Hi, I'd like us to make a wheeled scissor lift table for toolrooms and press shops. One person there has to get dies, crates and machine parts onto benches and racking, and today they wait for the forklift or use their back. No cable and no battery. Both hands are busy steadying the load, so it goes up by foot: 400 N at most with whatever rating we put on the plate, and no more than 70 strokes to the top. It comes down with one hand from the push handle, stops when you let go, and never sinks faster than 0.15 m/s, full or empty.

The heaviest dies weigh about 300 kg and measure up to 800 x 450 mm. Keep the deck under 1 m long, and the cart must pass 700 mm gaps between machines. Deck at 400 mm or lower when down, and 1150 mm or higher when up. Push handle between 0.85 and 1.1 m. Under 150 kg all in, for the van's tail lift. It has to stand still while it's loaded, and mustn't stay bent after half as much again as the plate says. Fitters must be able to work under the empty raised deck without trusting whatever lifts it. It lives indoors in unheated shops, with oil and swarf about. Customers' safety people will hold it against EN 1570-1, so tell me where we fall short.

Think 2,000 a year. It should sell at around €900, so it can't cost us more than €450. We're an ordinary steel fabricator with a machine shop: cutting, punching, pressing, bending, welding, turning, milling, grinding and painting. Foundries, forges, moulders, platers, heat treaters and the usual hydraulics and hardware dealers are all within reach.

# The design

A 300 kg die seldom travels alone; it brings a bolster or a crate. I rate the table at 350 kg, which is 3434 N on the deck, and hold every other target at that load.

**Rise from a short deck**

The deck has to rise at least 750 mm and stay under 1 m long. With one scissor stage, the pins could be about 860 mm apart. Starting at 5 degrees, the arms would have to reach 74 degrees, and their feet would then be only about 240 mm apart under an 800 mm die. That is too tippy. Two stacked stages share the rise. On a 905 x 500 mm deck I get arms of 765 mm between pins, working from 4.8 to 44.8 degrees. Each stage grows from 64 to 539 mm, so the deck travels from 350 to 1300 mm.

The lower stage pivots at the front of the base and rolls at the rear, and the upper one does the same under the deck. Two shafts tie the stages together, so both keep one angle and the deck stays level.

**What lifts it**

A ratchet and screw would be cheap. But 300 kg through 750 mm is 2.2 kJ, and a self-locking screw wastes about 70%, so the foot would supply 7.4 kJ. Seventy strokes of 400 N over 360 mm give 10.1 kJ. The scissors want about a third more than their average effort at the bottom, which asks for strokes worth 9.8 kJ, and the deck's own 21 kg makes it 10.5 kJ, so the screw falls short. It would also have to be wound down again. Oil wastes far less, and the load itself drives it back.

The hard moment is lift-off. A ram pushing on the line of the arm would have a lever of only 83 mm about the front pivot. I stand two lugs on the lower inner frame, which raises the lever to 214 mm. The deck then rises 7.1 mm for each millimetre of ram, so the rated load alone asks 3434 x 7.12 = 24.5 kN. With the weight of deck and arms, and the play in the joints, I estimate 33 kN, still to be tested. On a 50 mm bore that is 168 bar. A 40 mm bore would need 263 bar, more than the 250 bar flow control can take.

This push also tries to lift the rear rollers: (24.5 x 214 - 3.43 x 423) / 762 = 5 kN upward for the load alone. So the rails are channels, 38 mm inside, that trap 37 mm rollers from above as well as below.

The ram needs 353 cm³ for its 180 mm stroke. A 22 mm plunger moving 15.9 mm gives 6.0 cm³, or 59 strokes. A 20 mm plunger would be lighter on the foot, but takes 71. I choose 22 mm, and give the foot a long pedal for the heavy first strokes. It swings 32 degrees, about 360 mm at the foot, and works the plunger through a link and a rocker with a needle roller. The pump spring also has to bring this pedal back up. With the deck raised, its 4.25 mm wire gives about 9.4 Nm at the pedal against a weight of 6.5 Nm; 4 mm wire would give 7.2 Nm and leave little for the drag of the seals.

To hold the cost, I don't buy a pump, tank and cylinder to be joined by hoses. One valve block carries the pump bore, all the valves, the cylinder barrel and the foot of a tank that surrounds the barrel. A relief valve at 190 bar protects the pump side, so the load stays up when it opens.

For lowering, a lever on the handle turns a shaft through a pull rod, and the shaft's cranked end pushes a pin that lifts a ball off its seat. Springs close it on release. A pressure-compensated valve passes 2.2 l/min: 18.7 mm/s at the ram, and 0.13 m/s at the deck near the bottom, where it moves fastest.

**Arms, fingers and pins**

EN 1570-1 wants a 30 mm finger gap between moving arms. I estimate 24 kN in each main joint at lift-off. Across 30 mm that is 720 Nm, or 470 MPa in a 25 mm pin, and the centre pins are S355 because they are welded in. I keep the gap at 3 mm, and lowering needs a hand held on the lever. That keeps one hand clear, but neither the user's other hand nor a bystander's. A bellows from deck to base must therefore close the scissors in; how it folds under the lowered deck has to be worked out, and fitters must be able to lift it. At the front the arms all but touch the deck's skirt, so the deck must grow forward there to cover the folds, and still stay under 1 m.

The arms are S355 plate, 12 mm outside and 15 mm inside. The lower ones are deepened at the middle, to 95 mm outside and 75 mm inside, where the centre joint bends them. The main joints run in lined bushes 50 mm long, because the arms lie side by side and try to tilt on their pins.

**Making it**

At 2,000 a year, press tools for so many plates would weigh on a €450 cart. Deck, rails and brackets are laser-cut and bent with an inside radius of one thickness; arms, lugs and link plates are laser-cut flat. Most bores that must line up are reamed after welding. The arms' cross members are sawn tube. Pins and shafts are turned or ground from bar, mostly 42CrMo4 bought tempered. The barrel is honed through, and ram and plunger are ground and hard chromed. The block is drilled from five sides, and its valve seats are coined with a ball. The pedal's rubber grip is moulded. Most weldments are painted, the handle is chromed, and most loose steel parts are zinc plated, against damp and swarf. Wheels, braked castors, bushes, seals, flow valve and fasteners are catalogue parts.

The base is welded first and gets its wheels, safety bars and release shaft. The scissors are built aside, lowered between the rails and pinned. The hydraulic unit is filled, set and leak-tested on the bench, then pinned in with the pedal linkage. Deck, handle, lever and pedal follow, then a load test.

**Against the brief**

- Load: rated 350 kg for the 300 kg asked; the load test must prove it.
- Half as much again: to be tested, and at risk. I estimate up to 320 MPa in the lower inner arms against a yield of 355. Small notches at the ram lugs, centre holes, torque tube corners and guard welds will pass yield. So the inner arms must be thickened, and those notches eased or reinforced, before release.
- Foot force: not shown. I estimate about 365 N at most, too near the 400 N limit to trust guessed friction, so it must be measured before release. If it proves too high, a 21 mm plunger would cut the oil's share by 9%, at 65 strokes. One stroke is 16.8 MPa x 6.0 cm³ = 101 J, about 280 N on average before spring and friction. With the foot 564 mm from the pivot, I estimate peaks of 390 to 430 N at lift-off. They would fade slowly: five strokes on, the deck still rises 6.6 mm for each millimetre of ram, so 430 N would only have come down to 430 x 6.6 / 7.1 = 400 N. The pedal therefore reaches a fifth further, 678 mm, on an 18 mm rod: 430 / 1.2 = 358 N, and the stronger pump spring adds about 7 N. It starts about 440 mm high and stands out 240 mm behind the handle, which must be tried out, pumping and walking. With a user's whole weight on it, the empty table may tip back; that must be tried too, and if it does, the castors must move back.
- Strokes: met, 59, or perhaps 61 with oil slipping past the balls.
- Descent: 0.133 m/s at the flow valve's rated 2.2 l/min, and 0.146 m/s if it passes a tenth more. That meets the limit only if the valve's maker confirms this tolerance, in cold oil too. Stopping on release is to be tested. One-handed lowering should take about 45 N at the knob, to be tested.
- Deck: met, 905 x 500 mm, from 350 to 1300 mm high. The bellows will lengthen it; whether their folds fit in the 95 mm left below 1 m has to be worked out.
- Gaps: met, about 625 mm wide with both castors turned outward.
- Handle: met, 980 mm.
- Mass: met as drawn, 131 kg, which leaves 19 kg for the bellows, the longer deck, the wheel lock and the thicker inner arms; these are still to be weighed.
- Standing still: two braked castors; holding under load is to be tested.
- Work underneath: two steel bars swing out behind the lower arms to hold the empty deck without oil; their strength is to be tested.
- Shop conditions: coatings, wipers and oil-proof seals serve this; to be tested.
- EN 1570-1: missed on the finger gap. The rest needs a formal assessment.
- Cost: not costed. The single valve block, the flat plate work and the catalogue parts serve it.

Two more weak spots. With friction, lift-off may reach 187 bar, so the relief valve, at 190 bar, may open before the rated load lifts. Its setting must go up, once block, barrel, seals and foot force are checked at the higher pressure. Raised and loaded, I estimate that the table tips at 8 to 9 degrees, so it must be wheeled lowered. Nothing enforces that yet: the lower arms must work a lock that holds the front wheels until the deck is down again.

**Open scissors, free wheels**

The model that follows has no bellows or lengthened deck to cover it, and no wheel lock. Both hold up its release, as they guard people. They also add to a cost still to be worked out.

design.py (build123d, millimetres) builds the pieces and their assembly, and ends with product, the parts list, where each made piece names the folder of its shop programs. Its other words: bodies: what moves as one, the first standing still; joins: how the copies of a body hold; joints: a tree, each at 0 in the pose drawn; holds_by: the pair that keeps a setting, or hand, or load; flexible: thin and springy; stops: copies that meet at the end of a range; loops: pins that close a linkage; followers: pushed along until they touch; rolls: how it runs on the floor; springs: their two ends; order: each copy with the way it comes from, and how far; show: about six seconds of the product at work; along: threaded on before the wire is fixed; carries: the load of its use; yearly: how many are made in a year; spec: the ratings, loads, sizes and flows of such a product. Part 1 of 3:

FILE: design.py
"""Mobile double scissor lift table: 350 kg, deck 350 to 1300 high, raised by a pedal pump, let down by a hand lever."""
from math import acos, asin, atan2, copysign, cos, degrees, radians, sin, sqrt, tan

from build123d import *


def polar(length, angle):
    return Vector(length * cos(radians(angle)), length * sin(radians(angle)))


def heading(way):
    return degrees(atan2(way.Y, way.X))


def corner(a, b, opposite):
    """The angle between the sides a and b of a triangle."""
    return degrees(acos((a * a + b * b - opposite * opposite) / (2 * a * b)))


def knee(first, a, second, b):
    """The lower of the two points that lie a from first and b from second."""
    return first + polar(a, heading(second - first) - corner(a, (second - first).length, b))


def tip(d, angle=118):
    """The length of a drill's point."""
    return d / 2 / tan(radians(angle / 2))


# Places in side view are Vector(x, height); x runs from the handle to the front. A size in y counts from the middle.
SIDES = (-1, 1)

# Pivots; the eight main joints are the scissors' centres and the ends where the stages meet
PIN_D, MAIN_D, PIN_PLAY, WELD_PLAY = 20, 25, 0.1, 1.2
PIN_HEAD_D, PIN_HEAD_H, PIN_END, PIN_CHAMFER, END_PLAY = 28, 4, 3.5, 0.8, 0.3
CLIP_GROOVE_D, CLIP_GROOVE_W, CLIP_T = {PIN_D: 19, MAIN_D: 23.9}, 1.3, 1.2  # DIN 471
BUSH_D, BUSH_L, BUSH_FLANGE_D, BUSH_FLANGE = 23, 20, 30, 1.5  # ISO 3547 flanged bush
PLAIN_BUSH_L, MAIN_BUSH_D, MAIN_BUSH_L = 15, 28, 50  # ISO 3547 plain bushes
SHIM_GAP, SHIM_T = 3, 2.8  # DIN 988 shims are packed to suit each gap between two weldments
CLEVIS_D, CLEVIS_L, CLEVIS_HOLE_AT, SPLIT_PIN_D = 12, 35, 29.5, 3.2  # ISO 2341 pin, ISO 1234 split pin

# Scissors; as the rated load lifts off, the ram pushes 33 kN, each main joint carries 24 kN, and the edge of its bush bears 85 MPa
# The arms pass side by side, with no finger gap; the deck sinks only while a hand holds the lever behind the panel
PIVOT = Vector(423, 195)
ARM_L, RISE = 765, 64  # between the end pins; height of one stage, lowered
ARM_END_R, ARM_WEB, ARM_DEEP, ARM_SHALLOW, ARM_TAPER = 22, 10, 35, 25, 55  # the end pins lie off the middle of the 60 bar
OUTER_T, OUTER_Y = 12, 164
INNER_T, INNER_Y = 15, OUTER_Y - OUTER_T - SHIM_GAP
OUTER_BELLY, INNER_BELLY = [(-230, -26), (-40, -65), (40, -65)], [(0, -45), (200, -42)]  # lower arms, behind the rails
LOW = degrees(asin(RISE / ARM_L))
CENTRE, REAR_JOINT = PIVOT + polar(ARM_L / 2, 180 - LOW), PIVOT + polar(ARM_L, 180 - LOW)
UP = Vector(0, RISE)
FRONT_JOINT, UPPER_CENTRE, DECK_PIVOT = PIVOT + UP, CENTRE + UP, PIVOT + UP * 2
LOWER_ROLLER, UPPER_ROLLER = REAR_JOINT - UP, REAR_JOINT + UP
DOUBLER_T, DOUBLER_OUTLINE = 4, [(-350, -16), (-97, -24), (-97, 29), (-350, 8)]
TUBE_D, TUBE_WALL, TUBE_L, JOINT_BORE_L = 35, 4, 2 * (INNER_Y - INNER_T), 38
INNER_TUBE = UPPER_CENTRE + polar(305, 180 - LOW)
BOX_W, BOX_H, BOX_WALL, BOX_R, BOX_PLAY = 70, 50, 5, 10, 1.6  # torque tube and cross beam
BOX_WINDOW, BOX_WINDOW_AT = (BOX_W + BOX_PLAY, BOX_H + BOX_PLAY, 8), Vector(0, -BOX_PLAY / 2)  # passes any tube to EN 10219, and rests on it
VENT_D, VENT_AT = 3, 20  # lets the hot air out of a tube that is welded shut
TORQUE_AT, EYE_AT = Vector(-190, 3), Vector(-255, 95)  # along and above the inner arm, from its pivot
RAM_LUG_T, RAM_LUG_R, RAM_LUG_RIM, CLEVIS_Y = 12, 22, 12, 33
RAM_EYE = PIVOT + EYE_AT.rotate(Axis.Z, -LOW)
ROLLER_D, ROLLER_Y, COLLAR_D, STUB_SEAT_L, STUB_TAP = 37, 170, 28, 4, 24
SEAT_D, CENTRE_PROUD = 16, 3  # stubs and stage shafts sit in the arms; the centre pin stands proud for its weld
M12, M12_CORE, STAGE_THREAD_L, WASHER_T = 12, 10.2, 18, 2.5  # under an ISO 7089 washer and a DIN 986 nut
CENTRE_GRIP, DECK_GRIP, PIVOT_GRIP = (grip + WELD_PLAY for grip in (SHIM_GAP + MAIN_BUSH_L, 2 * OUTER_T + SHIM_GAP, 2 * CLEVIS_Y))

# Deck; its tracks have the section of the base's rails
PLATE_T, RAIL_H, RAIL_W, RAIL_Y, ACCESS_D = 5, 48, 35, 205, 21
DECK_L, DECK_W, SKIRT, DECK_T = 905, 500, 50, 3
DECK_Z = DECK_PIVOT.Y + RAIL_H / 2 + DECK_T
TRACK_ENDS = (-375, 395)
RIB_X, RIB_H, RIB_END_H, RIB_BELLY, RIB_NECK = (-60, 230), 40, 8, 90, 128

# Base
RAIL_Z = PIVOT.Y - RAIL_H / 2
MEMBER_W, MEMBER_Z, MEMBER_R = DECK_W, RAIL_Z - PLATE_T, 10
REAR_X, REAR_LEG, REAR_H, REAR_TONGUE = -470, 115, 59, (40, 280)
FRONT_X, FRONT_LEG, FRONT_H, FRONT_LIP, FRONT_CHAMFER = DECK_L / 2 - DECK_T + PLATE_T, 88, 53, 19, (35, 12)
RAIL_ENDS = (REAR_X + PLATE_T, FRONT_X - PLATE_T)
RAIL_SEAT, RAIL_SEAT_Y = (2 * PLATE_T, RAIL_W + 1, 2 * PLATE_T), RAIL_Y - RAIL_W / 2  # windows in the members' bends
GUARD_X, GUARD_L, GUARD_H, GUARD_CHAMFER, GUARD_R, GUARD_Y = -298, 415, 57, 45, 8, 195
BEAM = Vector(-262, RAIL_Z - BOX_H / 2)
BEAM_L = 2 * (GUARD_Y - PLATE_T)
FOOT, PEDAL_PIVOT = Vector(-198, 123), Vector(-253, 98)  # cylinder and pedal pins
CHEEK_T, CHEEK_R, CHEEK_TAIL, CHEEK_BOTTOM, CHEEK_Z = 8, 24, (-398, -312), (-300, -241), 59
CHEEK_SLOT, CHEEK_SLOT_AT, CHEEK_SLOT_ANGLE = (21, 9), Vector(-316, 95), -47
CHEEK_NOSE, REST_W, REST_Z = (-164, 230), 30, INNER_TUBE.Y - TUBE_D / 2  # lowered, the upper stage rests on the cheeks
LUG_R, LUG_HEEL, LUG_CHAMFER, DECK_LUG_HOLE = 22, 34, 6, PIN_D + 0.3  # pivot lugs of base and deck
INNER_LUG_Y = INNER_Y - INNER_T - SHIM_GAP
BASE_PIN_Y = INNER_LUG_Y - OUTER_T - 2.5  # the base shaft's split pins
BRACKET_L, BRACKET_W, BRACKET_ROOT, BRACKET_TIP, BRACKET_Z = 66, 68, 38, 23, 215

# Safety bars, for work under the raised deck: they swing out behind the lower arms' ends; their places are Vector(x, y)
BAR_AT, BAR_Z, BAR_L, BAR_T, BAR_R, BAR_TIP_W, BAR_TIP_R = Vector(BEAM.X, 120), RAIL_Z + WASHER_T, 112, 20, 14, 24, 3
BAR_HOLE, WAVE_WASHER_T = M12 + 0.5, 0.5  # the lock nut is only nipped up on the wave washer, whose friction keeps the bar in or out
BAR_TIP = [Vector(BAR_L - BAR_TIP_R, RAIL_Y - RAIL_W - BAR_AT.Y - y) for y in (BAR_TIP_W - BAR_TIP_R, BAR_TIP_R)]
BAR_SWING = heading(BAR_TIP[0]) + degrees(asin((BAR_AT.Y - CLEVIS_Y - BAR_TIP_R) / BAR_TIP[0].length))  # from the cheek to the rail

# Wheels
WHEEL_D, WHEEL_W, CORE_D, SLEEVE_D, SLEEVE_L, AXLE_D = 125, 45, 86, 18, 54, 12
AXLE_Z = WHEEL_D / 2
FRONT_AXLE_X, FRONT_WHEEL_Y, FORK_INSIDE = 393, 192, SLEEVE_L + 1
FORK_BACK, FORK_W, TOE_X, TOE_TOP, TOE_BOTTOM = 18, 58, 72, 11, 29  # from the axle
CASTOR_X, CASTOR_Y, TRAIL, CASTOR_PLATE, CASTOR_HOLES, CASTOR_BOLT_D = -417, 192, 38, (92, 112, 4), (71, 84), 8
PAD_T, LOCK_WASHER_T = 3, 2  # with the pad, the castor's bolts have one diameter of thread
CASTOR_Z = MEMBER_Z - PAD_T
CASTOR_W, HOOP_TILT, BRAKE_T, BRAKE_TILT, BRAKE_CAM_R, BRAKE_THROW, BRAKE_JOURNAL = 68, 6, 3, 20, 16, 5, 16
SHOE_Y, BRAKE_Y, BRAKE_NUT_Y, SHOE_GAP = -35.7, -39, -41, 3

# Handle
HANDLE_D, HANDLE_WALL, HANDLE_X, HANDLE_Y, HANDLE_R = 25, 2, -510, 188, 70
HANDLE_KNEE, HANDLE_LEAN, HANDLE_SLANT = 762, 25, 227
FOOT_D, FOOT_H, SPIGOT_L, FOOT_THREAD = 38, 16, 12, 12
HANDLE_Z = BRACKET_Z + FOOT_H
PANEL_T, PANEL_W, PANEL_Z, PANEL_H, PANEL_LIP = 2, 398, 553, 188, 12
PANEL_X, PANEL_SCREW_Z, PILOT_D = HANDLE_X + HANDLE_D / 2, (562, 730), 3.8
STAY_SHORT = 5  # the coped end stops short of the top bar's axis
HANDLE_BEND = Vector(0, 0, HANDLE_KNEE - HANDLE_Z)
HANDLE_WAY = Vector(-sin(radians(HANDLE_LEAN)), 0, cos(radians(HANDLE_LEAN)))
HANDLE_TOP = HANDLE_BEND + HANDLE_WAY * HANDLE_SLANT
HOOP_PATH = [p + (0, s * HANDLE_Y, 0) for s in SIDES for p in (Vector(), HANDLE_BEND, HANDLE_TOP)[::-s]]
STAY_PATH = [Vector(0, 0, PANEL_Z - HANDLE_Z), HANDLE_BEND, HANDLE_TOP - HANDLE_WAY * STAY_SHORT]

# Lowering lever and its linkage; its places are Vector(y, height)
LEVER_Z, LEVER_T, LEVER_GAP, LEVER_BOLT_D, LEVER_JOURNAL, LEVER_SPACER_D = 703, 5, 4, 8.5, 12, 18
LEVER_X = HANDLE_X - HANDLE_D / 2 - LEVER_GAP - LEVER_T / 2
LEVER_L, LEVER_ANGLE, LEVER_ROD_AT, LEVER_R, LEVER_END_R = 92, 158, 52, 14, 9
TAIL_W, TAIL_L, TAIL_REACH, LEVER_SWING, LEVER_WASHER_T = 12, 35, 22, 16, 1.6  # behind the panel
STEM_D, STEM_L, STEM_ANGLE, STEM_THREAD_L, KNOB_D = 8, 43, 28, 19, 35
ROD_D, ROD_R, ROD_X, ROD_THREAD_L, ROD_NUT_L, ROD_SETTING = 5, 7.5, -517, 8, 8.5, 18  # pull rod behind the handle
ROD_TOP = Vector(0, LEVER_Z) + polar(LEVER_ROD_AT, LEVER_ANGLE)
SHAFT_D, SHAFT_PLAY, SHAFT = 10, 0.3, Vector(-65, 214)
CRANK_X, CRANK_T, CRANK_R, CRANK_END_R, CRANK_PIN_D = -504, 10, 11, 9, 4
CRANK_L, CRANK_BORE, ROD_HOLE = 42, SHAFT_D + 0.1, ROD_D + 0.3
CRANK_END = SHAFT + (CRANK_L, 0)
TRUNNION_W, TRUNNION_D, E_CLIP_T = 10, 8, 0.7
E_CLIP_GROOVE = (6, CRANK_T + END_PLAY, E_CLIP_T + 0.05)  # DIN 6799, 6
FINGER_X, FINGER_L, FINGER_DROP, FINGER_R = -126, 20, 18, 15  # the shaft's cranked end
BEARING_X, BEARING_R = -168, 12  # the release shaft's front bearing
SHAFT_X = CRANK_X - CRANK_T / 2
SHAFT_PATH = [Vector(x - SHAFT_X, 0, -drop) for x, drop in (
    (SHAFT_X, 0), (FINGER_X - FINGER_DROP, 0), (FINGER_X, FINGER_DROP), (FINGER_X + FINGER_L, FINGER_DROP))]
SHAFT_PINS_X = [BEARING_X + s * (PLATE_T / 2 + 2) for s in SIDES]
ROD_L, ROD_SLANT = (ROD_TOP - CRANK_END).length, heading(ROD_TOP - CRANK_END) - 90
ROD_PATH = [Vector(LEVER_X - LEVER_T / 2 - ROD_NUT_L - ROD_X, 0, 0), Vector(), Vector(0, 0, -ROD_L - ROD_SETTING)]

# Hydraulic unit; its sizes run along the cylinder's axis from the foot pin
CYLINDER_ANGLE, RETRACTED = heading(RAM_EYE - FOOT), (RAM_EYE - FOOT).length
BLOCK_AT, BLOCK_W, BLOCK_L, BLOCK_END, REGISTER_D = 81, 100, 65, 78, 82.5  # a register at each end centres the tank
EAR_T, EAR_R, EAR_H = 10, 20, 50
EAR_Y = CLEVIS_Y + SHIM_GAP + EAR_T
FOOT_GRIP = 2 * EAR_Y + WELD_PLAY
BORE, BARREL_D, BARREL_L, BARREL_SEAT, GLAND_THREAD, FINE_PITCH = 50, 60, 229, 63, 54, 1.5
BARREL_AT, BARREL_THREAD_L, BARREL_RELIEF, BARREL_VENT_D, LEAD_IN = BLOCK_AT + BARREL_SEAT, 17, 4, 3, 3
TANK_D, TANK_WALL, TANK_L, TANK_SEAT, TANK_SEAT_L = 88.9, 4, 242, 83, 16  # filled with 0.45 l of ISO VG 32; the ram takes 0.35
FILLER_AT, FILLER_D, FILLER_PITCH, BOSS_D, BOSS_H, BOSS_HOLE, BOSS_SPIGOT_L = 195, 10, 1, 20, 8, 15, 3
GLAND_STEPS, GLAND_D, GLAND_BORE, SPANNER_D, SPANNER_PITCH = (18, 32, 38), 89, 40.2, 6, 66
GLAND_AT = BLOCK_AT + BLOCK_L + TANK_L - GLAND_STEPS[1]  # the gland clamps the tank, and stays 1 clear of the barrel's end
RAM_D, RAM_L, RAM_NOSE, RAM_THREAD, RAM_THREAD_L, WIPER_D, WIPER_L = 40, 243, 20, 12, 17, 50, 5
PISTON_D, PISTON_L, PISTON_TAP, PISTON_DRILL = 49.8, 30, 19.5, 24
PISTON_AT = RETRACTED - RAM_L - PISTON_L
STROKE = GLAND_AT - PISTON_AT - PISTON_L
# Grooves as (root diameter, start, width), to ISO 3601 for the O-rings; the U-cups are 1 narrower than theirs
PISTON_SEAL, PISTON_GUIDE, ROD_SEAL, ROD_GUIDE = (40, 3, 7), (47, 13, 9.7), (45, 8, 4), (43, 20, 9.7)
TANK_SEAL, BLOCK_SEAL, BARREL_SEAL = (77.5, 22, 4.7), (77.5, BLOCK_L + 4, 4.7), (56, BARREL_SEAT - 2, 2)
PLUNGER_SEAL, PIN_SEAL = (30, 8, 6), (6.9, 16, 2.4)
GLAND_RELIEF, RAM_RELIEF, BLOCK_RELIEF = (51.7, 15, 3), (9.7, -3, 3), (BARREL_D, BARREL_SEAT, 3)  # DIN 76 thread reliefs
REACHES = ((FOOT - PIVOT).length, EYE_AT.length)
LIFT = corner(*REACHES, RETRACTED + STROKE) - corner(*REACHES, RETRACTED)

# Pump and valves; 59 strokes lift the rated load, at 187 bar at most. In the block x points down, and z forward from its rear face
PUMP_D, PUMP_X, PUMP_DEPTH, PUMP_PORT_D, PUMP_WIPER_D, CLOSE_PLAY = 22, 32, 46, 6, 28, 0.08
PLUNGER_L, NOSE_D, NOSE_L, FLANGE_D, FLANGE_T, SPRING_GUIDE_D, SPRING_GUIDE_L = 100, 12, 11, 38, 5, 29, 4
BALL_D, BALL_DEPTH, BALL_LIFT, RELIEF_LIFT, CHECK_SEAT, SMALL_SEAT, PORT_D = 8, 60.5, 4.5, 1, 6.5, 3, 5
CHAMBER_POINT, PLUG_TAP, MOUTH_FLARE, MOUTH_ANGLE = 140, 16, 1.5, 60
INLET_X, CHECK_Z, RELIEF_Z, RELIEF_DEPTH, LOWERING_X, LOWERING_Z, FLOW_Y = 29, 53, 43.5, 34, -24, 28, 10
CHECK_DEPTH, LOWERING_DEPTH = (BALL_DEPTH + sqrt(BALL_D**2 - seat**2) / 2 for seat in (CHECK_SEAT, SMALL_SEAT))  # of the seats' edges
INLET_SEAT_DEPTH, OUTLET_SEAT_DEPTH, SMALL_SEAT_DEPTH = 72, 78, 39
SUCTION_PORT, OUTLET_PORT, DRAIN_PORT, RETURN_PORT = (INLET_X, 19), (0, 0), (14, FLOW_Y), (LOWERING_X, -25)
PORTS = [(SUCTION_PORT, RELIEF_Z), (OUTLET_PORT, CHECK_Z), (DRAIN_PORT, LOWERING_Z), (RETURN_PORT, LOWERING_Z)]
# The flow valve (G1/4, ISO 228) lies behind a screw (M16 x 1.5); loaded or empty, the deck comes down in 10 s, at 0.13 m/s at most
FLOW_THREAD, FLOW_PITCH, FLOW_CORE, FLOW_AT, FLOW_L, FLOW_TAP, FLOW_DRILL = 13.16, 1.337, 11.8, 34, 24, 60.5, 67
PORT_SCREW_D, PORT_SCREW_L, PORT_SCREW_TAP, STRAINER_THREAD, STRAINER_TAP = 16, 12, 14.5, 6, 8
RELEASE_D, RELEASE_DEPTH, RELEASE_HEAD_D, RELEASE_HEAD_H, RELEASE_STEM, RELEASE_GAP = 10, 31, 16, 4, (6, 33), 1
NEEDLE = [(2.97, 0), (2.97, 0.5), (2.9, 2.5), (2, 3.5)]  # diameter, and distance from its tip
RELEASE_Y = -SHAFT.X - SHAFT_D / 2
RELEASE_L = RELEASE_Y + BLOCK_W / 2 - BALL_DEPTH - BALL_D / 2 - RELEASE_GAP
PLUG_AF, PLUG_HEAD_H, PLUG_THREAD_L, PLUG_STEM_D, PLUG_STOP_D, SEAL_WASHER_T = 17, 6, 14, 9.5, 5.5, 1.5
VALVE_SPRING_L, VALVE_SPRING_BORE, RELIEF_SCREW_L = 16, 6.4, 25
SPRING_ON_BALL = sqrt(BALL_D**2 - VALVE_SPRING_BORE**2) / 2
SPRING_DEPTH = BALL_DEPTH - SPRING_ON_BALL - VALVE_SPRING_L
RELIEF_BALL_DEPTH = RELIEF_DEPTH - LOWERING_DEPTH + BALL_DEPTH
RELIEF_SPRING_DEPTH = RELIEF_BALL_DEPTH - SPRING_ON_BALL - VALVE_SPRING_L
RELEASE_LAND = RELEASE_Y - BLOCK_W / 2 + RELEASE_DEPTH - VALVE_SPRING_L
PLUG_STEM_L, PLUG_L = SEAL_WASHER_T + SPRING_DEPTH, SEAL_WASHER_T + BALL_DEPTH - BALL_D / 2 - BALL_LIFT
# Springs as (wire, active coils, free length); the relief spring holds 134 N, which is 190 bar on its seat
# The check springs open at 0.2 bar and the pump squeezes air 2.7 to 1, so it primes itself while the lever is held
CHECK_SPRING, VALVE_SPRING, RELIEF_SPRING, PUMP_SPRING = (0.6, 8, 17.5), (1, 6, 19.5), (1.7, 5, 20.2), (4.25, 6, 85)

# Pedal, link and rocker
PEDAL_ARM, LINK_L, ROCKER_ARM, ROCKER_SWING, LINK_T, LINK_R, FORK_GAP = 54, 64, 62, 28, 15, 12, 17
HUB_D, HUB_L, HUB_R = 30, 49, 20
PUMP_ROLLER_D, PUMP_ROLLER_W, PUMP_ROLLER_BACK, ROCKER_TAIL, ROCKER_TAIL_R = 32, 15, 8, 52, 8  # NATV 12 track roller
LINK_REAR = PEDAL_PIVOT - (0, PEDAL_ARM)
LINK_FRONT = knee(LINK_REAR, LINK_L, FOOT, ROCKER_ARM)
PUMP_ROLLER = FOOT + Vector(-PUMP_ROLLER_BACK, -PUMP_X).rotate(Axis.Z, CYLINDER_ANGLE)
LINK_PUSHED = FOOT + (LINK_FRONT - FOOT).rotate(Axis.Z, ROCKER_SWING)
PEDAL_SWING = 90 + heading(knee(PEDAL_PIVOT, PEDAL_ARM, LINK_PUSHED, LINK_L) - PEDAL_PIVOT)
PLUNGER_AT = PUMP_ROLLER_D / 2 - PUMP_ROLLER_BACK
PUMP_SPRING_AT = PLUNGER_AT + NOSE_L + FLANGE_T
PEDAL_D, PEDAL_R, PEDAL_ANGLE, PEDAL_PLAY = 18, 27, 142, 0.2
SOCKET_D, SOCKET_L, SOCKET_MOUTH, SOCKET_BOLT_AT, SOCKET_BOLT_D = 25, 65, 10, 15, 6.5
PRONG_W, PRONG_OVER, PRONG_UNDER, PEDAL_KNEE = 5, 42, 55, 55  # the pedal plates' prongs over and under the socket
# The socket rests under the bend of the rear member: the pedal's top stop
SOCKET = (Vector(REAR_X, MEMBER_Z) + Vector(2, 2) * PLATE_T + polar(2 * PLATE_T + SOCKET_D / 2, PEDAL_ANGLE + 90)
          - polar(SOCKET_L - SOCKET_MOUTH, PEDAL_ANGLE))
PEDAL_PATH = [Vector(0, 0), Vector(405, 0), Vector(448, 60), Vector(495, 60), Vector(528, -66)]
GRIP_D, GRIP_L, GRIP_END, GRIP_BORE, GRIP_DRAFT, GRIP_VENT, FLUTES, FLUTE_R = 28, 104, 4, 17, 0.6, 4, 14, 1.2

BELOW, ABOVE = (Align.CENTER, Align.CENTER, Align.MAX), (Align.CENTER, Align.CENTER, Align.MIN)

def contour(*corners):
    """The face inside corners, anticlockwise. Each is (x, y), or (x, y, r) for a circle that the edges touch; r < 0 is hollow."""
    circles = [(Vector(*tuple(c)[:2]), (*c, 0)[2]) for c in corners]
    normals = [heading(b - a) - degrees(acos((ra - rb) / (b - a).length)) for (a, ra), (b, rb) in zip(circles, circles[1:] + circles)]
    with BuildSketch() as sketch:
        with BuildLine():
            for k, ((a, ra), (b, rb)) in enumerate(zip(circles, circles[1:] + circles)):
                Line(a + polar(ra, normals[k]), b + polar(rb, normals[k]))
                if ra:
                    CenterArc(a, abs(ra), heading(polar(ra, normals[k - 1])), (normals[k] - normals[k - 1]) % copysign(360, ra))
        make_face()
    return sketch.sketch


def disc(place, radius):
    return place.X, place.Y, radius


def strip(thick, *middle):
    """The section of a bent sheet along its middle line; the inside radius is one thickness."""
    with BuildSketch() as sketch:
        with BuildLine():
            FilletPolyline(*middle, radius=1.5 * thick)
        trace(line_width=thick)
    return sketch.sketch


def plate(outline, thick, holes=()):
    """A flat piece about its middle plane; holes are (place, diameter)."""
    with BuildPart() as piece:
        with BuildSketch():
            add(outline)
            for place, d in holes:
                with Locations(place):
                    Circle(d / 2, mode=Mode.SUBTRACT)
        extrude(amount=thick / 2, both=True)
    return piece.part


def ring(outside, bore, length, align=ABOVE):
    with BuildPart() as piece:
        Cylinder(outside / 2, length, align=align)
        Cylinder(bore / 2, length, align=align, mode=Mode.SUBTRACT)
    return piece.part

def stepped(*steps, start=0):
    """A round piece along z; steps are (diameter, z of its end)."""
    with BuildPart() as piece:
        for (d, end), begin in zip(steps, [start] + [end for _, end in steps]):
            with Locations((0, 0, begin)):
                Cylinder(d / 2, end - begin, align=ABOVE)
    return piece.part


def groove(root, start, width, mouth):
    """What a groove takes out of a shaft or bore of the diameter mouth."""
    return Pos(Z=start) * ring(max(root, mouth), min(root, mouth), width)


def drilling(d, depth, angle=118):
    """A drilled hole with its point, from z = 0 downward."""
    with BuildPart() as hole:
        with BuildSketch(Plane.XZ):
            Polygon((0, 0), (0, -depth - tip(d, angle)), (d / 2, -depth), (d / 2, 0), align=None)
        revolve()
    return hole.part


def rims(piece, *ends):
    """The outer edges at a round piece's ends: 0 the lower, -1 the upper."""
    return [piece.faces().filter_by(Plane.XY).sort_by(Axis.Z)[end].outer_wire().edge() for end in ends]


def lead_in(d):
    """The flared mouth of a bore that a seal enters, from z = 0 downward."""
    return Cone(d / 2, (d + MOUTH_FLARE) / 2, MOUTH_FLARE / 2 / tan(radians(MOUTH_ANGLE / 2)), align=BELOW, mode=Mode.PRIVATE)


def vent():
    """Through the underside of a cross tube, near its end."""
    return Pos(Z=TUBE_L / 2 - VENT_AT) * Rot(X=90) * stepped((VENT_D, BOX_H))


def bent(path, radius, d, wall=0):
    with BuildPart() as piece:
        with BuildLine() as line:
            FilletPolyline(*path, radius=radius)
        with BuildSketch(Plane(path[0], z_dir=path[1] - path[0])):
            Circle(d / 2)
            if wall:
                Circle(d / 2 - wall, mode=Mode.SUBTRACT)
        sweep(path=line.wire())
    return piece.part


# Base

def make_channel(length):
    """Roller track along x, open toward +y, with its back at y = 0."""
    half, back = (RAIL_H - PLATE_T) / 2, PLATE_T / 2
    with BuildPart() as channel:
        with BuildSketch(Plane.YZ):
            add(strip(PLATE_T, (RAIL_W, half), (back, half), (back, -half), (RAIL_W, -half)))
        extrude(amount=length)
    return channel.part


def make_rail():
    with BuildPart() as rail:
        add(make_channel(RAIL_ENDS[1] - RAIL_ENDS[0]))
        with Locations(Plane.XZ * Pos(PIVOT.X - RAIL_ENDS[0], 0)):  # the base shaft goes in through this hole
            Hole(ACCESS_D / 2)
    return rail.part


def castor_bolts():
    return [Vector(CASTOR_X + i * CASTOR_HOLES[0] / 2, s * CASTOR_Y + j * CASTOR_HOLES[1] / 2) for s in SIDES for i in SIDES for j in SIDES]


def make_rear_member():
    with BuildPart() as member:
        with BuildSketch(Plane.XZ):
            add(strip(PLATE_T, (PLATE_T / 2, REAR_H), (PLATE_T / 2, PLATE_T / 2), (REAR_LEG, PLATE_T / 2)))
        extrude(amount=MEMBER_W / 2, both=True)
        fillet(member.edges().filter_by(Axis.Z).group_by(Axis.X)[-1] + member.edges().filter_by(Axis.X).group_by(Axis.Z)[-1], MEMBER_R)
        with Locations((REAR_LEG + REAR_TONGUE[0] / 2, 0)):
            Box(*REAR_TONGUE, PLATE_T, align=ABOVE)
        with Locations([(PLATE_T, s * RAIL_SEAT_Y, PLATE_T) for s in SIDES]):
            Box(*RAIL_SEAT, mode=Mode.SUBTRACT)
        with Locations([bolt - (REAR_X, 0) for bolt in castor_bolts()]):  # M8
            Hole(CASTOR_BOLT_D / 2)
        with Locations(Plane.YZ * Pos(SHAFT - (0, MEMBER_Z))):
            Hole((SHAFT_D + SHAFT_PLAY) / 2)
    return member.part


def make_castor_pad():
    with BuildPart() as pad:
        with BuildSketch():
            RectangleRounded(*CASTOR_PLATE[:2], MEMBER_R)
            with GridLocations(*CASTOR_HOLES, 2, 2):  # M8
                Circle(CASTOR_BOLT_D / 2, mode=Mode.SUBTRACT)
        extrude(amount=PAD_T)
    return pad.part


def make_front_member():
    half, (wide, deep) = PLATE_T / 2, FRONT_CHAMFER
    with BuildPart() as member:
        with BuildSketch(Plane.XZ):
            add(strip(PLATE_T, (-half, FRONT_H), (-half, half), (half - FRONT_LEG, half), (half - FRONT_LEG, -FRONT_LIP)))
        extrude(amount=MEMBER_W / 2, both=True)
        with BuildSketch(Plane.YZ):
            Polygon((MEMBER_W / 2, FRONT_H - deep), (MEMBER_W / 2, FRONT_H), (MEMBER_W / 2 - wide, FRONT_H), align=None)
            mirror(about=Plane.YZ)
        extrude(amount=-PLATE_T, mode=Mode.SUBTRACT)
        with Locations([(-PLATE_T, s * RAIL_SEAT_Y, PLATE_T) for s in SIDES]):
            Box(*RAIL_SEAT, mode=Mode.SUBTRACT)
    return member.part


def make_guard():
    """Screens the pump, and deepens the rail where the cylinder pushes."""
    outline = contour((0, 0), (0, -GUARD_H), (GUARD_L - GUARD_CHAMFER, -GUARD_H), (GUARD_L, GUARD_CHAMFER - GUARD_H), (GUARD_L, 0))
    with BuildPart() as guard:
        add(plate(outline, PLATE_T))
        fillet([edge for edge in guard.edges().filter_by(Axis.Z) if edge.center().X > 1 and edge.center().Y < -1], GUARD_R)
    return guard.part


def box_tube(length):
    with BuildPart() as tube:
        with BuildSketch():
            RectangleRounded(BOX_W, BOX_H, BOX_R)
            offset(amount=-BOX_WALL, mode=Mode.SUBTRACT)
        extrude(amount=length / 2, both=True)
    return tube.part


def make_cross_beam():
    with BuildPart() as beam:
        add(box_tube(BEAM_L))
        with Locations([Plane.XZ * Pos(0, s * BAR_AT.Y) for s in SIDES]):
            Hole(BAR_HOLE / 2)
    return beam.part


def make_safety_bar():
    """Drawn as it stands when swung out: its end takes the arm, and its corner leans on the rail."""
    return plate(contour((0, 0, BAR_R), *[disc(place, BAR_TIP_R) for place in BAR_TIP]), BAR_T, [((0, 0), BAR_HOLE)])


def make_cheek():
    """Carries the cylinder, the pedal and the lowered stack; drawn about the foot pin."""
    with BuildPart() as cheek:
        with BuildSketch(Pos(-FOOT)):
            add(contour(*[(x, MEMBER_Z) for x in CHEEK_TAIL[::-1]], *[(x, CHEEK_Z) for x in CHEEK_BOTTOM], disc(FOOT, CHEEK_R), CHEEK_NOSE,
                        *[(INNER_TUBE.X - s * REST_W / 2, REST_Z) for s in SIDES]))
            with Locations(BEAM + BOX_WINDOW_AT):
                RectangleRounded(*BOX_WINDOW, mode=Mode.SUBTRACT)
            with Locations(FOOT, PEDAL_PIVOT):
                Circle(PIN_D / 2, mode=Mode.SUBTRACT)
            with Locations(CHEEK_SLOT_AT):
                SlotOverall(*CHEEK_SLOT, CHEEK_SLOT_ANGLE, mode=Mode.SUBTRACT)
        extrude(amount=CHEEK_T / 2, both=True)
    return cheek.part


def make_shaft_bracket():
    reach = -SHAFT.X - CLEVIS_Y
    return plate(contour((0, 0, BEARING_R), (reach, -BEARING_R), (reach, BEARING_R)), PLATE_T, [((0, 0), SHAFT_D + SHAFT_PLAY)])


def make_lug(hole):
    """Stands in the corner of the front member, or of the deck."""
    front, floor = RAIL_ENDS[1] - PIVOT.X, -RAIL_H / 2
    outline = contour((-LUG_HEEL, floor), (front - LUG_CHAMFER, floor), (front, floor + LUG_CHAMFER), (front, LUG_R), (0, 0, LUG_R))
    return plate(outline, OUTER_T, [((0, 0), hole)])


def make_base_lug():
    return make_lug(PIN_D)


def make_handle_bracket():
    half = (BRACKET_W - PLATE_T) / 2
    with BuildPart() as bracket:
        with BuildSketch(Plane.YZ):
            add(strip(PLATE_T, (-half, -BRACKET_ROOT), (-half, -PLATE_T / 2), (half, -PLATE_T / 2), (half, -BRACKET_ROOT)))
        extrude(amount=-BRACKET_L)
        with BuildSketch(Plane.XZ):
            Polygon((-BRACKET_L, -BRACKET_TIP), (-BRACKET_L, -BRACKET_ROOT), (0, -BRACKET_ROOT), align=None)
        extrude(amount=BRACKET_W, both=True, mode=Mode.SUBTRACT)
        with Locations((HANDLE_X - REAR_X, 0)):
            Hole((FOOT_THREAD + 1) / 2)
    return bracket.part


def make_fork_leg():
    """Drawn about the axle."""
    top, front = MEMBER_Z - AXLE_Z, FORK_W - FORK_BACK
    outline = contour((-FORK_BACK, top), (0, FORK_BACK - TOE_BOTTOM, FORK_BACK), (TOE_X, -TOE_BOTTOM), (TOE_X, TOE_TOP),
                      (front, TOE_TOP), (front, top))
    return plate(outline, PLATE_T, [((0, 0), AXLE_D + 0.5)])


def make_toe_guard():
    half = FORK_INSIDE / 2  # welded between the legs, as the brake can't close so deep a U
    return plate(contour((-half, -TOE_BOTTOM), (half, -TOE_BOTTOM), (half, TOE_TOP), (-half, TOE_TOP)), PLATE_T)


# Scissors

def make_arm(thick, holes, hand, belly=()):
    """holes run from the rear to the front; hand mirrors the taper: the outer and inner arms nest when lowered."""
    x, (under, over) = ARM_L / 2 - ARM_TAPER, (ARM_DEEP, ARM_SHALLOW)[::hand]
    ends = [(s * a, s * b, r) for s, d in ((1, holes[-1]), (-1, holes[0]))
            for a, b, r in ((x, -under, 0), (ARM_L / 2, 0, max(ARM_END_R, d / 2 + ARM_WEB)), (x, over, 0))]
    return plate(contour(*ends, *belly), thick, [((k * ARM_L / 2, 0), d) for k, d in enumerate(holes, -1)])


def make_lower_outer_arm():
    return make_arm(OUTER_T, (SEAT_D, PIN_D, SEAT_D), 1, OUTER_BELLY)


def make_lower_inner_arm():
    return make_arm(INNER_T, (MAIN_BUSH_D, MAIN_BUSH_D, BUSH_D), -1, INNER_BELLY)


def make_upper_outer_arm():
    return make_arm(OUTER_T, (SEAT_D, PIN_D, PIN_D), 1)


def make_upper_inner_arm():
    return make_arm(INNER_T, (SEAT_D, MAIN_BUSH_D, MAIN_BUSH_D), -1)


def make_doubler():
    return plate(contour(*DOUBLER_OUTLINE), DOUBLER_T)


def make_inner_tube():
    with BuildPart() as tube:
        add(ring(TUBE_D, TUBE_D - 2 * TUBE_WALL, TUBE_L, Align.CENTER))
        add(vent(), mode=Mode.SUBTRACT)
    return tube.part


def make_joint_tube():
    """Ties two inner arms round a stage shaft, and carries the inner ends of their bushes."""
    with BuildPart() as tube:
        add(ring(TUBE_D, TUBE_D - 2 * TUBE_WALL, TUBE_L, Align.CENTER))
        add([Rot(X=turn) * Pos(Z=TUBE_L / 2) * drilling(MAIN_BUSH_D, JOINT_BORE_L, 180) for turn in (0, 180)], mode=Mode.SUBTRACT)
    return tube.part


def make_centre_boss():
    return ring(TUBE_D, MAIN_BUSH_D, MAIN_BUSH_L - INNER_T)


def make_torque_tube():
    with BuildPart() as tube:
        add(box_tube(TUBE_L))
        add(vent(), mode=Mode.SUBTRACT)
    return tube.part


def make_ram_lug():
    """Wraps the torque tube, and leans back to the ram's eye."""
    x, y, r, eye = BOX_W / 2 - BOX_R, BOX_H / 2 - BOX_R, BOX_R + RAM_LUG_RIM, EYE_AT - TORQUE_AT
    with BuildPart() as lug:
        add(plate(contour((x, -y, r), (x, y, r), disc(eye, RAM_LUG_R), (-x - 2 * r, y, -r), (-x, -y, r)), RAM_LUG_T, [(eye, PIN_D)]))
        with BuildSketch(Pos(BOX_WINDOW_AT)):
            RectangleRounded(*BOX_WINDOW)
        extrude(amount=RAM_LUG_T, both=True, mode=Mode.SUBTRACT)
    return lug.part


def clip_groove(grip, d=PIN_D):
    """Root, start, width and mouth of the circlip's groove."""
    return CLIP_GROOVE_D[d], grip + END_PLAY, CLIP_GROOVE_W, d


def make_pin(grip, d=PIN_D, steps=((PIN_HEAD_D, 0),), start=-PIN_HEAD_H):
    """Steps, by default a head, and then a journal that ends in a circlip's groove."""
    with BuildPart() as pin:
        add(stepped(*steps, (d - PIN_PLAY, grip + END_PLAY + PIN_END), start=start))
        chamfer(rims(pin, 0, -1), PIN_CHAMFER)
        add(groove(*clip_groove(grip, d)), mode=Mode.SUBTRACT)
    return pin.part


def make_centre_pin():
    """Sits in the outer arm up to its shoulder, and is welded on the outside."""
    return make_pin(CENTRE_GRIP, MAIN_D, [(PIN_D - PIN_PLAY, 0)], -OUTER_T - CENTRE_PROUD)


def make_arm_pin():
    return make_pin(DECK_GRIP)


def make_pivot_pin():
    return make_pin(PIVOT_GRIP)


def make_foot_pin():
    return make_pin(FOOT_GRIP)


def make_base_shaft():
    with BuildPart() as shaft:
        Cylinder((PIN_D - PIN_PLAY) / 2, 2 * (OUTER_Y + PIN_END))
        chamfer(rims(shaft, 0, -1), PIN_CHAMFER)
        with Locations([Plane.YZ * Pos(0, s * BASE_PIN_Y) for s in SIDES]):
            Hole(SPLIT_PIN_D / 2)
    return shaft.part


def make_stage_shaft():
    """The dome nuts, at 80 Nm, clamp the outer arms on its shoulders; it turns in the inner frame's bushes."""
    seat, shoulder, end = OUTER_Y - 1, OUTER_Y - OUTER_T, OUTER_Y + STAGE_THREAD_L
    with BuildPart() as shaft:
        add(stepped((M12, -seat), (SEAT_D - PIN_PLAY, -shoulder), (MAIN_D - PIN_PLAY, shoulder), (SEAT_D - PIN_PLAY, seat), (M12, end), start=-end))
        chamfer(rims(shaft, 0, -1), 1.2)
        chamfer(shaft.edges().filter_by(GeomType.CIRCLE).group_by(SortBy.RADIUS)[-1], 0.5)
    return shaft.part


def stub_grip(arm_y):
    return ROLLER_Y - arm_y + BUSH_FLANGE + BUSH_L


def make_stub(arm_y):
    """Roller axle: its spigot sits in the arm, and a bolt draws its collar against it."""
    with BuildPart() as stub:
        add(make_pin(stub_grip(arm_y), PIN_D, [(SEAT_D - PIN_PLAY, 0), (COLLAR_D, ROLLER_Y - arm_y)], -STUB_SEAT_L))
        Hole(M12_CORE / 2)
        with Locations((0, 0, -STUB_SEAT_L)):  # M12
            Cylinder(M12 / 2, STUB_TAP, align=ABOVE, mode=Mode.SUBTRACT)
    return stub.part


def make_lower_stub():
    return make_stub(OUTER_Y)


def make_upper_stub():
    return make_stub(INNER_Y)


def make_roller():
    with BuildPart() as roller:
        add(ring(ROLLER_D, BUSH_D, BUSH_L))
        chamfer(rims(roller, 0, -1), 0.8)
    return roller.part


# Deck

def make_deck():
    # The corners' seams and reliefs are welded up and dressed; they are drawn as they leave the brake
    x, y, top, bend = (DECK_L - DECK_T) / 2, (DECK_W - DECK_T) / 2, -DECK_T / 2, 2 * DECK_T
    with BuildPart() as deck:
        for plane, half, length in ((Plane.YZ, y, DECK_L), (Plane.XZ, x, DECK_W)):
            with BuildSketch(plane):
                add(strip(DECK_T, (-half, -SKIRT), (-half, top), (half, top), (half, -SKIRT)))
            extrude(amount=length / 2 - bend, both=True)
        with Locations([(0, s * y, -bend) for s in SIDES]):  # the skirts run on to close the corners
            Box(DECK_L, DECK_T, SKIRT - bend, align=BELOW)
        with Locations([(s * x, 0, -bend) for s in SIDES]):
            Box(DECK_T, DECK_W - bend - 0.8, SKIRT - bend, align=BELOW)
    return deck.part


def make_track():
    return make_channel(TRACK_ENDS[1] - TRACK_ENDS[0])


def make_rib():
    """Shallow at its ends, where the lowered arms pass."""
    half = [(RIB_BELLY, -RIB_H), (RIB_NECK, -RIB_END_H), (RAIL_Y - RAIL_W, -RIB_END_H), (RAIL_Y - RAIL_W, 0)]
    return plate(contour(*half, *[(-x, y) for x, y in half[::-1]]), PLATE_T)


def make_deck_lug():
    return make_lug(DECK_LUG_HOLE)


# Handle and lowering linkage

def panel_screws():
    return [(s * HANDLE_Y, z) for s in SIDES for z in PANEL_SCREW_Z]


def make_handle_hoop():
    with BuildPart() as hoop:
        add(bent(HOOP_PATH, HANDLE_R, HANDLE_D, HANDLE_WALL))
        with BuildSketch(Plane.YZ):
            with Locations([(y, z - HANDLE_Z) for y, z in panel_screws()]):
                Circle(PILOT_D / 2)
        extrude(amount=HANDLE_D, mode=Mode.SUBTRACT)
    return hoop.part


def make_stay():
    with BuildPart() as stay:
        add(bent(STAY_PATH, HANDLE_R, HANDLE_D, HANDLE_WALL))
        with Locations(Pos(HANDLE_TOP) * Rot(X=90)):  # coped to the top bar
            Cylinder(HANDLE_D / 2, 2 * HANDLE_D, mode=Mode.SUBTRACT)
        with Locations(Plane.YZ * Pos(0, LEVER_Z - HANDLE_Z)):
            Hole(LEVER_JOURNAL / 2)
    return stay.part


def make_handle_foot():
    with BuildPart() as foot:
        add(stepped((FOOT_D, FOOT_H), (HANDLE_D - 2 * HANDLE_WALL - 0.3, FOOT_H + SPIGOT_L)))
        chamfer(foot.edges().filter_by(GeomType.CIRCLE).group_by(SortBy.RADIUS)[-1] + rims(foot, -1), 1)
        Hole(FOOT_THREAD / 2)  # M12
    return foot.part


def make_panel():
    edge = Vector(PANEL_T / 2, PANEL_W / 2)
    lip = edge + polar(PANEL_LIP, 135)
    with BuildPart() as panel:
        with BuildSketch():
            add(strip(PANEL_T, (lip.X, -lip.Y), (edge.X, -edge.Y), edge, lip))
        extrude(amount=PANEL_H)
        with Locations(Plane.YZ * Pos(0, -PANEL_Z)):
            with Locations(panel_screws()):
                Hole(2.75)
            with Locations((0, LEVER_Z)):
                Hole(LEVER_BOLT_D / 2)
    return panel.part

def make_lever():
    """Its tail is bent forward into two prongs; the stay between them stops it both ways."""
    near = HANDLE_D / 2
    far = (near + (TAIL_L + LEVER_T / 2) * sin(radians(LEVER_SWING))) / cos(radians(LEVER_SWING))
    root = 1.5 * LEVER_T - TAIL_L
    with BuildPart() as lever:
        with BuildSketch(Plane.YZ):
            add(contour((0, 0, LEVER_R), disc(polar(LEVER_L, LEVER_ANGLE), LEVER_END_R)))
            add(contour((-near - TAIL_W, root), (far + TAIL_W, root), (far + TAIL_W, root + 2 * LEVER_T),
                        (0, 0, LEVER_R), (-near - TAIL_W, LEVER_T)))
            Circle(LEVER_JOURNAL / 2, mode=Mode.SUBTRACT)
            with Locations(polar(LEVER_ROD_AT, LEVER_ANGLE)):
                Circle(ROD_HOLE / 2, mode=Mode.SUBTRACT)
        extrude(amount=LEVER_T / 2, both=True)
        with BuildSketch(Plane.XZ.offset(near), Plane.XZ.offset(-far - TAIL_W)):
            add(strip(LEVER_T, (0, root + LEVER_T), (0, -TAIL_L), (TAIL_REACH, -TAIL_L)))
        extrude(amount=TAIL_W)
    return lever.part


def make_lever_stem():
    with BuildPart() as stem:
        add(stepped((STEM_D, STEM_L), start=-STEM_D))  # M8 at the top
        chamfer(rims(stem, -1), 0.8)
        split(bisect_by=Plane.XY.rotated((0, -STEM_ANGLE, 0)))
    return stem.part


def make_lever_bush():
    """Reaches through the stay to the panel, so that the bolt doesn't crush the tube."""
    d = LEVER_JOURNAL - SHAFT_PLAY
    with BuildPart() as bush:
        add(stepped((d, 0), (LEVER_SPACER_D, LEVER_GAP), (d, LEVER_GAP + LEVER_T + END_PLAY), start=-HANDLE_D))
        Hole(LEVER_BOLT_D / 2)
    return bush.part

def make_pull_rod():
    return bent(ROD_PATH, ROD_R, ROD_D)  # M5 at both ends


def make_trunnion():
    """Is screwed along the pull rod until the finger just touches the release pin; in the crank it keeps that setting."""
    reach = SHAFT_X - ROD_X
    with BuildPart() as trunnion:
        Box(TRUNNION_W, TRUNNION_W, 2 * reach, align=BELOW)
        add(stepped((TRUNNION_D - PIN_PLAY, CRANK_T + END_PLAY + PIN_END)))
        chamfer(rims(trunnion, -1), 0.5)
        add(groove(*E_CLIP_GROOVE, TRUNNION_D), mode=Mode.SUBTRACT)
        with Locations(Plane.XZ * Pos(0, -reach)):  # M5
            Hole(ROD_D / 2)
    return trunnion.part


def make_crank():
    with BuildPart() as crank:
        add(plate(contour((0, 0, CRANK_R), (CRANK_L, 0, CRANK_END_R)), CRANK_T, [((0, 0), CRANK_BORE), ((CRANK_L, 0), TRUNNION_D)]))
        with Locations(Plane.XZ):
            Hole(CRANK_PIN_D / 2)
    return crank.part


def make_release_shaft():
    """Its cranked end, the finger, moves the release pin 5.2 at any height of the deck; at 190 bar, 1.5 of that go in spring and play."""
    with BuildPart() as shaft:
        add(bent(SHAFT_PATH, FINGER_R, SHAFT_D))
        with Locations((CRANK_T / 2, 0)):
            Hole(CRANK_PIN_D / 2)
        with Locations([Plane.XZ * Pos(x - SHAFT_X, 0) for x in SHAFT_PINS_X]):
            Hole(SPLIT_PIN_D / 2)
    return shaft.part


# Pedal and pump linkage

def make_pedal_rod():
    with BuildPart() as rod:
        add(bent(PEDAL_PATH, PEDAL_R, PEDAL_D))
        with Locations(Plane.XZ * Pos(SOCKET_BOLT_AT, 0)):
            Hole(SOCKET_BOLT_D / 2)
    return rod.part


def make_grip():
    """Stretched over the rod's end, which lies at z = 0."""
    with BuildPart() as grip:
        with BuildSketch(Plane.XY.offset(GRIP_END - GRIP_L)):
            Circle(GRIP_D / 2)
        extrude(amount=GRIP_L, taper=GRIP_DRAFT)
        fillet(rims(grip, -1), 3)
        with Locations((0, 0, 2 * GRIP_END - GRIP_L)), PolarLocations(GRIP_D / 2, FLUTES, 180 / FLUTES), Locations(Rot(Y=-GRIP_DRAFT)):
            Cylinder(FLUTE_R, GRIP_L, align=ABOVE, mode=Mode.SUBTRACT)
        Cylinder(GRIP_BORE / 2, GRIP_L, align=BELOW, mode=Mode.SUBTRACT)
        Hole(GRIP_VENT / 2)
    return grip.part


def make_socket():
    with BuildPart() as socket:
        add(ring(SOCKET_D, PEDAL_D + PEDAL_PLAY, SOCKET_L))
        with Locations(Plane.XZ * Pos(0, SOCKET_BOLT_AT)):
            Hole(SOCKET_BOLT_D / 2)
    return socket.part


def make_pedal_plate():
    """Two of these fork round the socket, welded along both prongs, and take the link between them."""
    slot, root = sqrt(SOCKET_D**2 - FORK_GAP**2) / 2, SOCKET - PEDAL_PIVOT
    prongs = [(PRONG_OVER, -slot - PRONG_W), (PRONG_OVER, -slot), (0, -slot), (0, slot), (PRONG_UNDER, slot), (PRONG_UNDER, slot + PRONG_W),
              (0, slot + PRONG_W)]
    outline = contour((0, -PEDAL_ARM, LINK_R), (0, 0, HUB_R), (-PEDAL_KNEE, HUB_R), *[root + Vector(p).rotate(Axis.Z, PEDAL_ANGLE) for p in prongs])
    return plate(outline, PLATE_T, [((0, 0), HUB_D + 0.2), ((0, -PEDAL_ARM), CLEVIS_D)])


def make_hub():
    with BuildPart() as hub:
        add(ring(HUB_D, BUSH_D, HUB_L, Align.CENTER))
        chamfer(rims(hub, 0, -1), 0.5)
    return hub.part


def make_link():
    return plate(contour((0, 0, LINK_R), (LINK_L, 0, LINK_R)), LINK_T, [((0, 0), CLEVIS_D), ((LINK_L, 0), CLEVIS_D)])


def make_rocker_plate():
    """Swings on the foot pin; at the end of the stroke its tail meets the upper corner of the cross beam."""
    pin, roller = LINK_FRONT - FOOT, PUMP_ROLLER - FOOT
    reach = FOOT - BEAM - (BOX_W / 2 - BOX_R, BOX_H / 2 - BOX_R)
    lean = heading(reach) + degrees(acos((BOX_R + HUB_R) / reach.length))
    tail = Vector(ROCKER_TAIL_R - HUB_R, ROCKER_TAIL).rotate(Axis.Z, lean - ROCKER_SWING)
    outline = contour(disc(pin, LINK_R), (0, 0, HUB_R), disc(tail, ROCKER_TAIL_R), (0, 0, HUB_R))
    return plate(outline, PLATE_T, [((0, 0), HUB_D + 0.2), (pin, CLEVIS_D), (roller, CLEVIS_D)])


# Hydraulic unit

# Mouths of the drillings, with z pointing out of the block
PUMP_MOUTH = Pos(PUMP_X) * Rot(X=180)
INLET = Pos(INLET_X, -BLOCK_W / 2, CHECK_Z) * Rot(X=90)
OUTLET = Pos(-BLOCK_W / 2, 0, CHECK_Z) * Rot(Y=-90)
LOWERING = Pos(LOWERING_X, BLOCK_W / 2, LOWERING_Z) * Rot(X=-90)
RELIEF = Pos(PUMP_X, BLOCK_W / 2, RELIEF_Z) * Rot(X=-90)
RELEASE = Pos(LOWERING_X, -BLOCK_W / 2, LOWERING_Z) * Rot(X=90)
FLOW = Pos(-BLOCK_W / 2, FLOW_Y, LOWERING_Z) * Rot(Y=-90)
# Ball chambers as (mouth, depth of the full diameter)
CHAMBERS = [(mouth, depth - tip(M12_CORE - seat, CHAMBER_POINT)) for mouth, depth, seat in (
    (INLET, CHECK_DEPTH, CHECK_SEAT), (OUTLET, CHECK_DEPTH, CHECK_SEAT), (LOWERING, LOWERING_DEPTH, SMALL_SEAT), (RELIEF, RELIEF_DEPTH, SMALL_SEAT))]


def make_valve_block():
    """Each seat is the edge of a drilling, cut last, from the ball's side except at the lowering valve, and coined with a ball."""
    with BuildPart() as block:
        Box(BLOCK_W, BLOCK_W, BLOCK_L, align=ABOVE)
        add(stepped((REGISTER_D, BLOCK_END), start=BLOCK_L))
        chamfer(rims(block, -1), 0.5)
        add(groove(*BLOCK_SEAL, REGISTER_D), mode=Mode.SUBTRACT)
        add(stepped((BARREL_SEAL[0], BARREL_SEAT), (BARREL_D, BLOCK_END), start=BARREL_SEAL[1]), mode=Mode.SUBTRACT)  # M60 x 1.5
        add([Pos(*place, BLOCK_END) * drilling(PORT_D, BLOCK_END - z) for place, z in PORTS], mode=Mode.SUBTRACT)
        with Locations((*SUCTION_PORT, BLOCK_END)):  # M6
            Hole(STRAINER_THREAD / 2, STRAINER_TAP)
        with Locations(PUMP_MOUTH):
            Hole(PUMP_D / 2, PUMP_DEPTH)
            Hole(PUMP_WIPER_D / 2, WIPER_L)
            add(drilling(PUMP_PORT_D, CHECK_Z), mode=Mode.SUBTRACT)
        add(Pos(PUMP_X) * groove(*PLUNGER_SEAL, PUMP_D), mode=Mode.SUBTRACT)
        for mouth, depth in CHAMBERS:
            with Locations(mouth):  # M12
                add(drilling(M12_CORE, depth, CHAMBER_POINT), mode=Mode.SUBTRACT)
                Hole(M12 / 2, PLUG_TAP)
        with Locations(FLOW):  # M16 x 1.5, and G1/4 behind it
            Hole(PORT_SCREW_D / 2, PORT_SCREW_TAP)
            Hole((PORT_SCREW_D - FINE_PITCH) / 2, FLOW_AT)
            Hole(FLOW_THREAD / 2, FLOW_TAP)
            add(drilling(FLOW_CORE, FLOW_DRILL), mode=Mode.SUBTRACT)
        add([RELEASE * drilling(RELEASE_D, RELEASE_DEPTH, 180), RELEASE * lead_in(RELEASE_D)], mode=Mode.SUBTRACT)
        seats = [INLET * drilling(CHECK_SEAT, INLET_SEAT_DEPTH), OUTLET * drilling(CHECK_SEAT, OUTLET_SEAT_DEPTH)]
        add(seats + [mouth * drilling(SMALL_SEAT, SMALL_SEAT_DEPTH) for mouth in (RELIEF, RELEASE)], mode=Mode.SUBTRACT)
    return block.part


def make_ear():
    return plate(contour((0, 0, EAR_R), (BLOCK_AT, -EAR_H / 2), (BLOCK_AT, EAR_H / 2)), EAR_T, [((0, 0), PIN_D)])


def make_barrel():
    relief = BARREL_L - BARREL_THREAD_L - BARREL_RELIEF
    with BuildPart() as barrel:
        add(ring(BARREL_D, BORE, BARREL_L))  # M60 x 1.5 at its foot
        chamfer(rims(barrel, 0), 1)
        add(stepped((GLAND_THREAD, BARREL_L), start=relief), mode=Mode.SUBTRACT)  # M54 x 1.5
        with Locations((0, 0, relief)):  # lead-in for the piston seal
            Cone(BORE / 2, (GLAND_THREAD - FINE_PITCH) / 2, LEAD_IN, align=BELOW, mode=Mode.SUBTRACT)
        with Locations(Pos(-BARREL_D / 2, 0, relief + BARREL_RELIEF / 2) * Rot(Y=-90)):  # vents the rod side to the tank
            Hole(BARREL_VENT_D / 2, BARREL_D / 2)
    return barrel.part


def make_tank():
    with BuildPart() as tank:
        add(ring(TANK_D, TANK_D - 2 * TANK_WALL, TANK_L))
        with Locations(Rot(X=180), Pos(Z=TANK_L)):  # seats and lead-ins for the tank seals
            Cylinder(TANK_SEAT / 2, TANK_SEAT_L, align=BELOW, mode=Mode.SUBTRACT)
            Cone(TANK_SEAT / 2, TANK_SEAT / 2 + 1, LEAD_IN, align=BELOW, mode=Mode.SUBTRACT)
        with Locations(Pos(-TANK_D / 2, 0, FILLER_AT) * Rot(Y=-90)):
            Hole(BOSS_HOLE / 2, TANK_D / 2)
    return tank.part


def make_filler_boss():
    with BuildPart() as boss:
        add(stepped((BOSS_HOLE - 0.2, 0), (BOSS_D, BOSS_H), start=-BOSS_SPIGOT_L))
        Hole(FILLER_D / 2)  # M10 x 1
    return boss.part
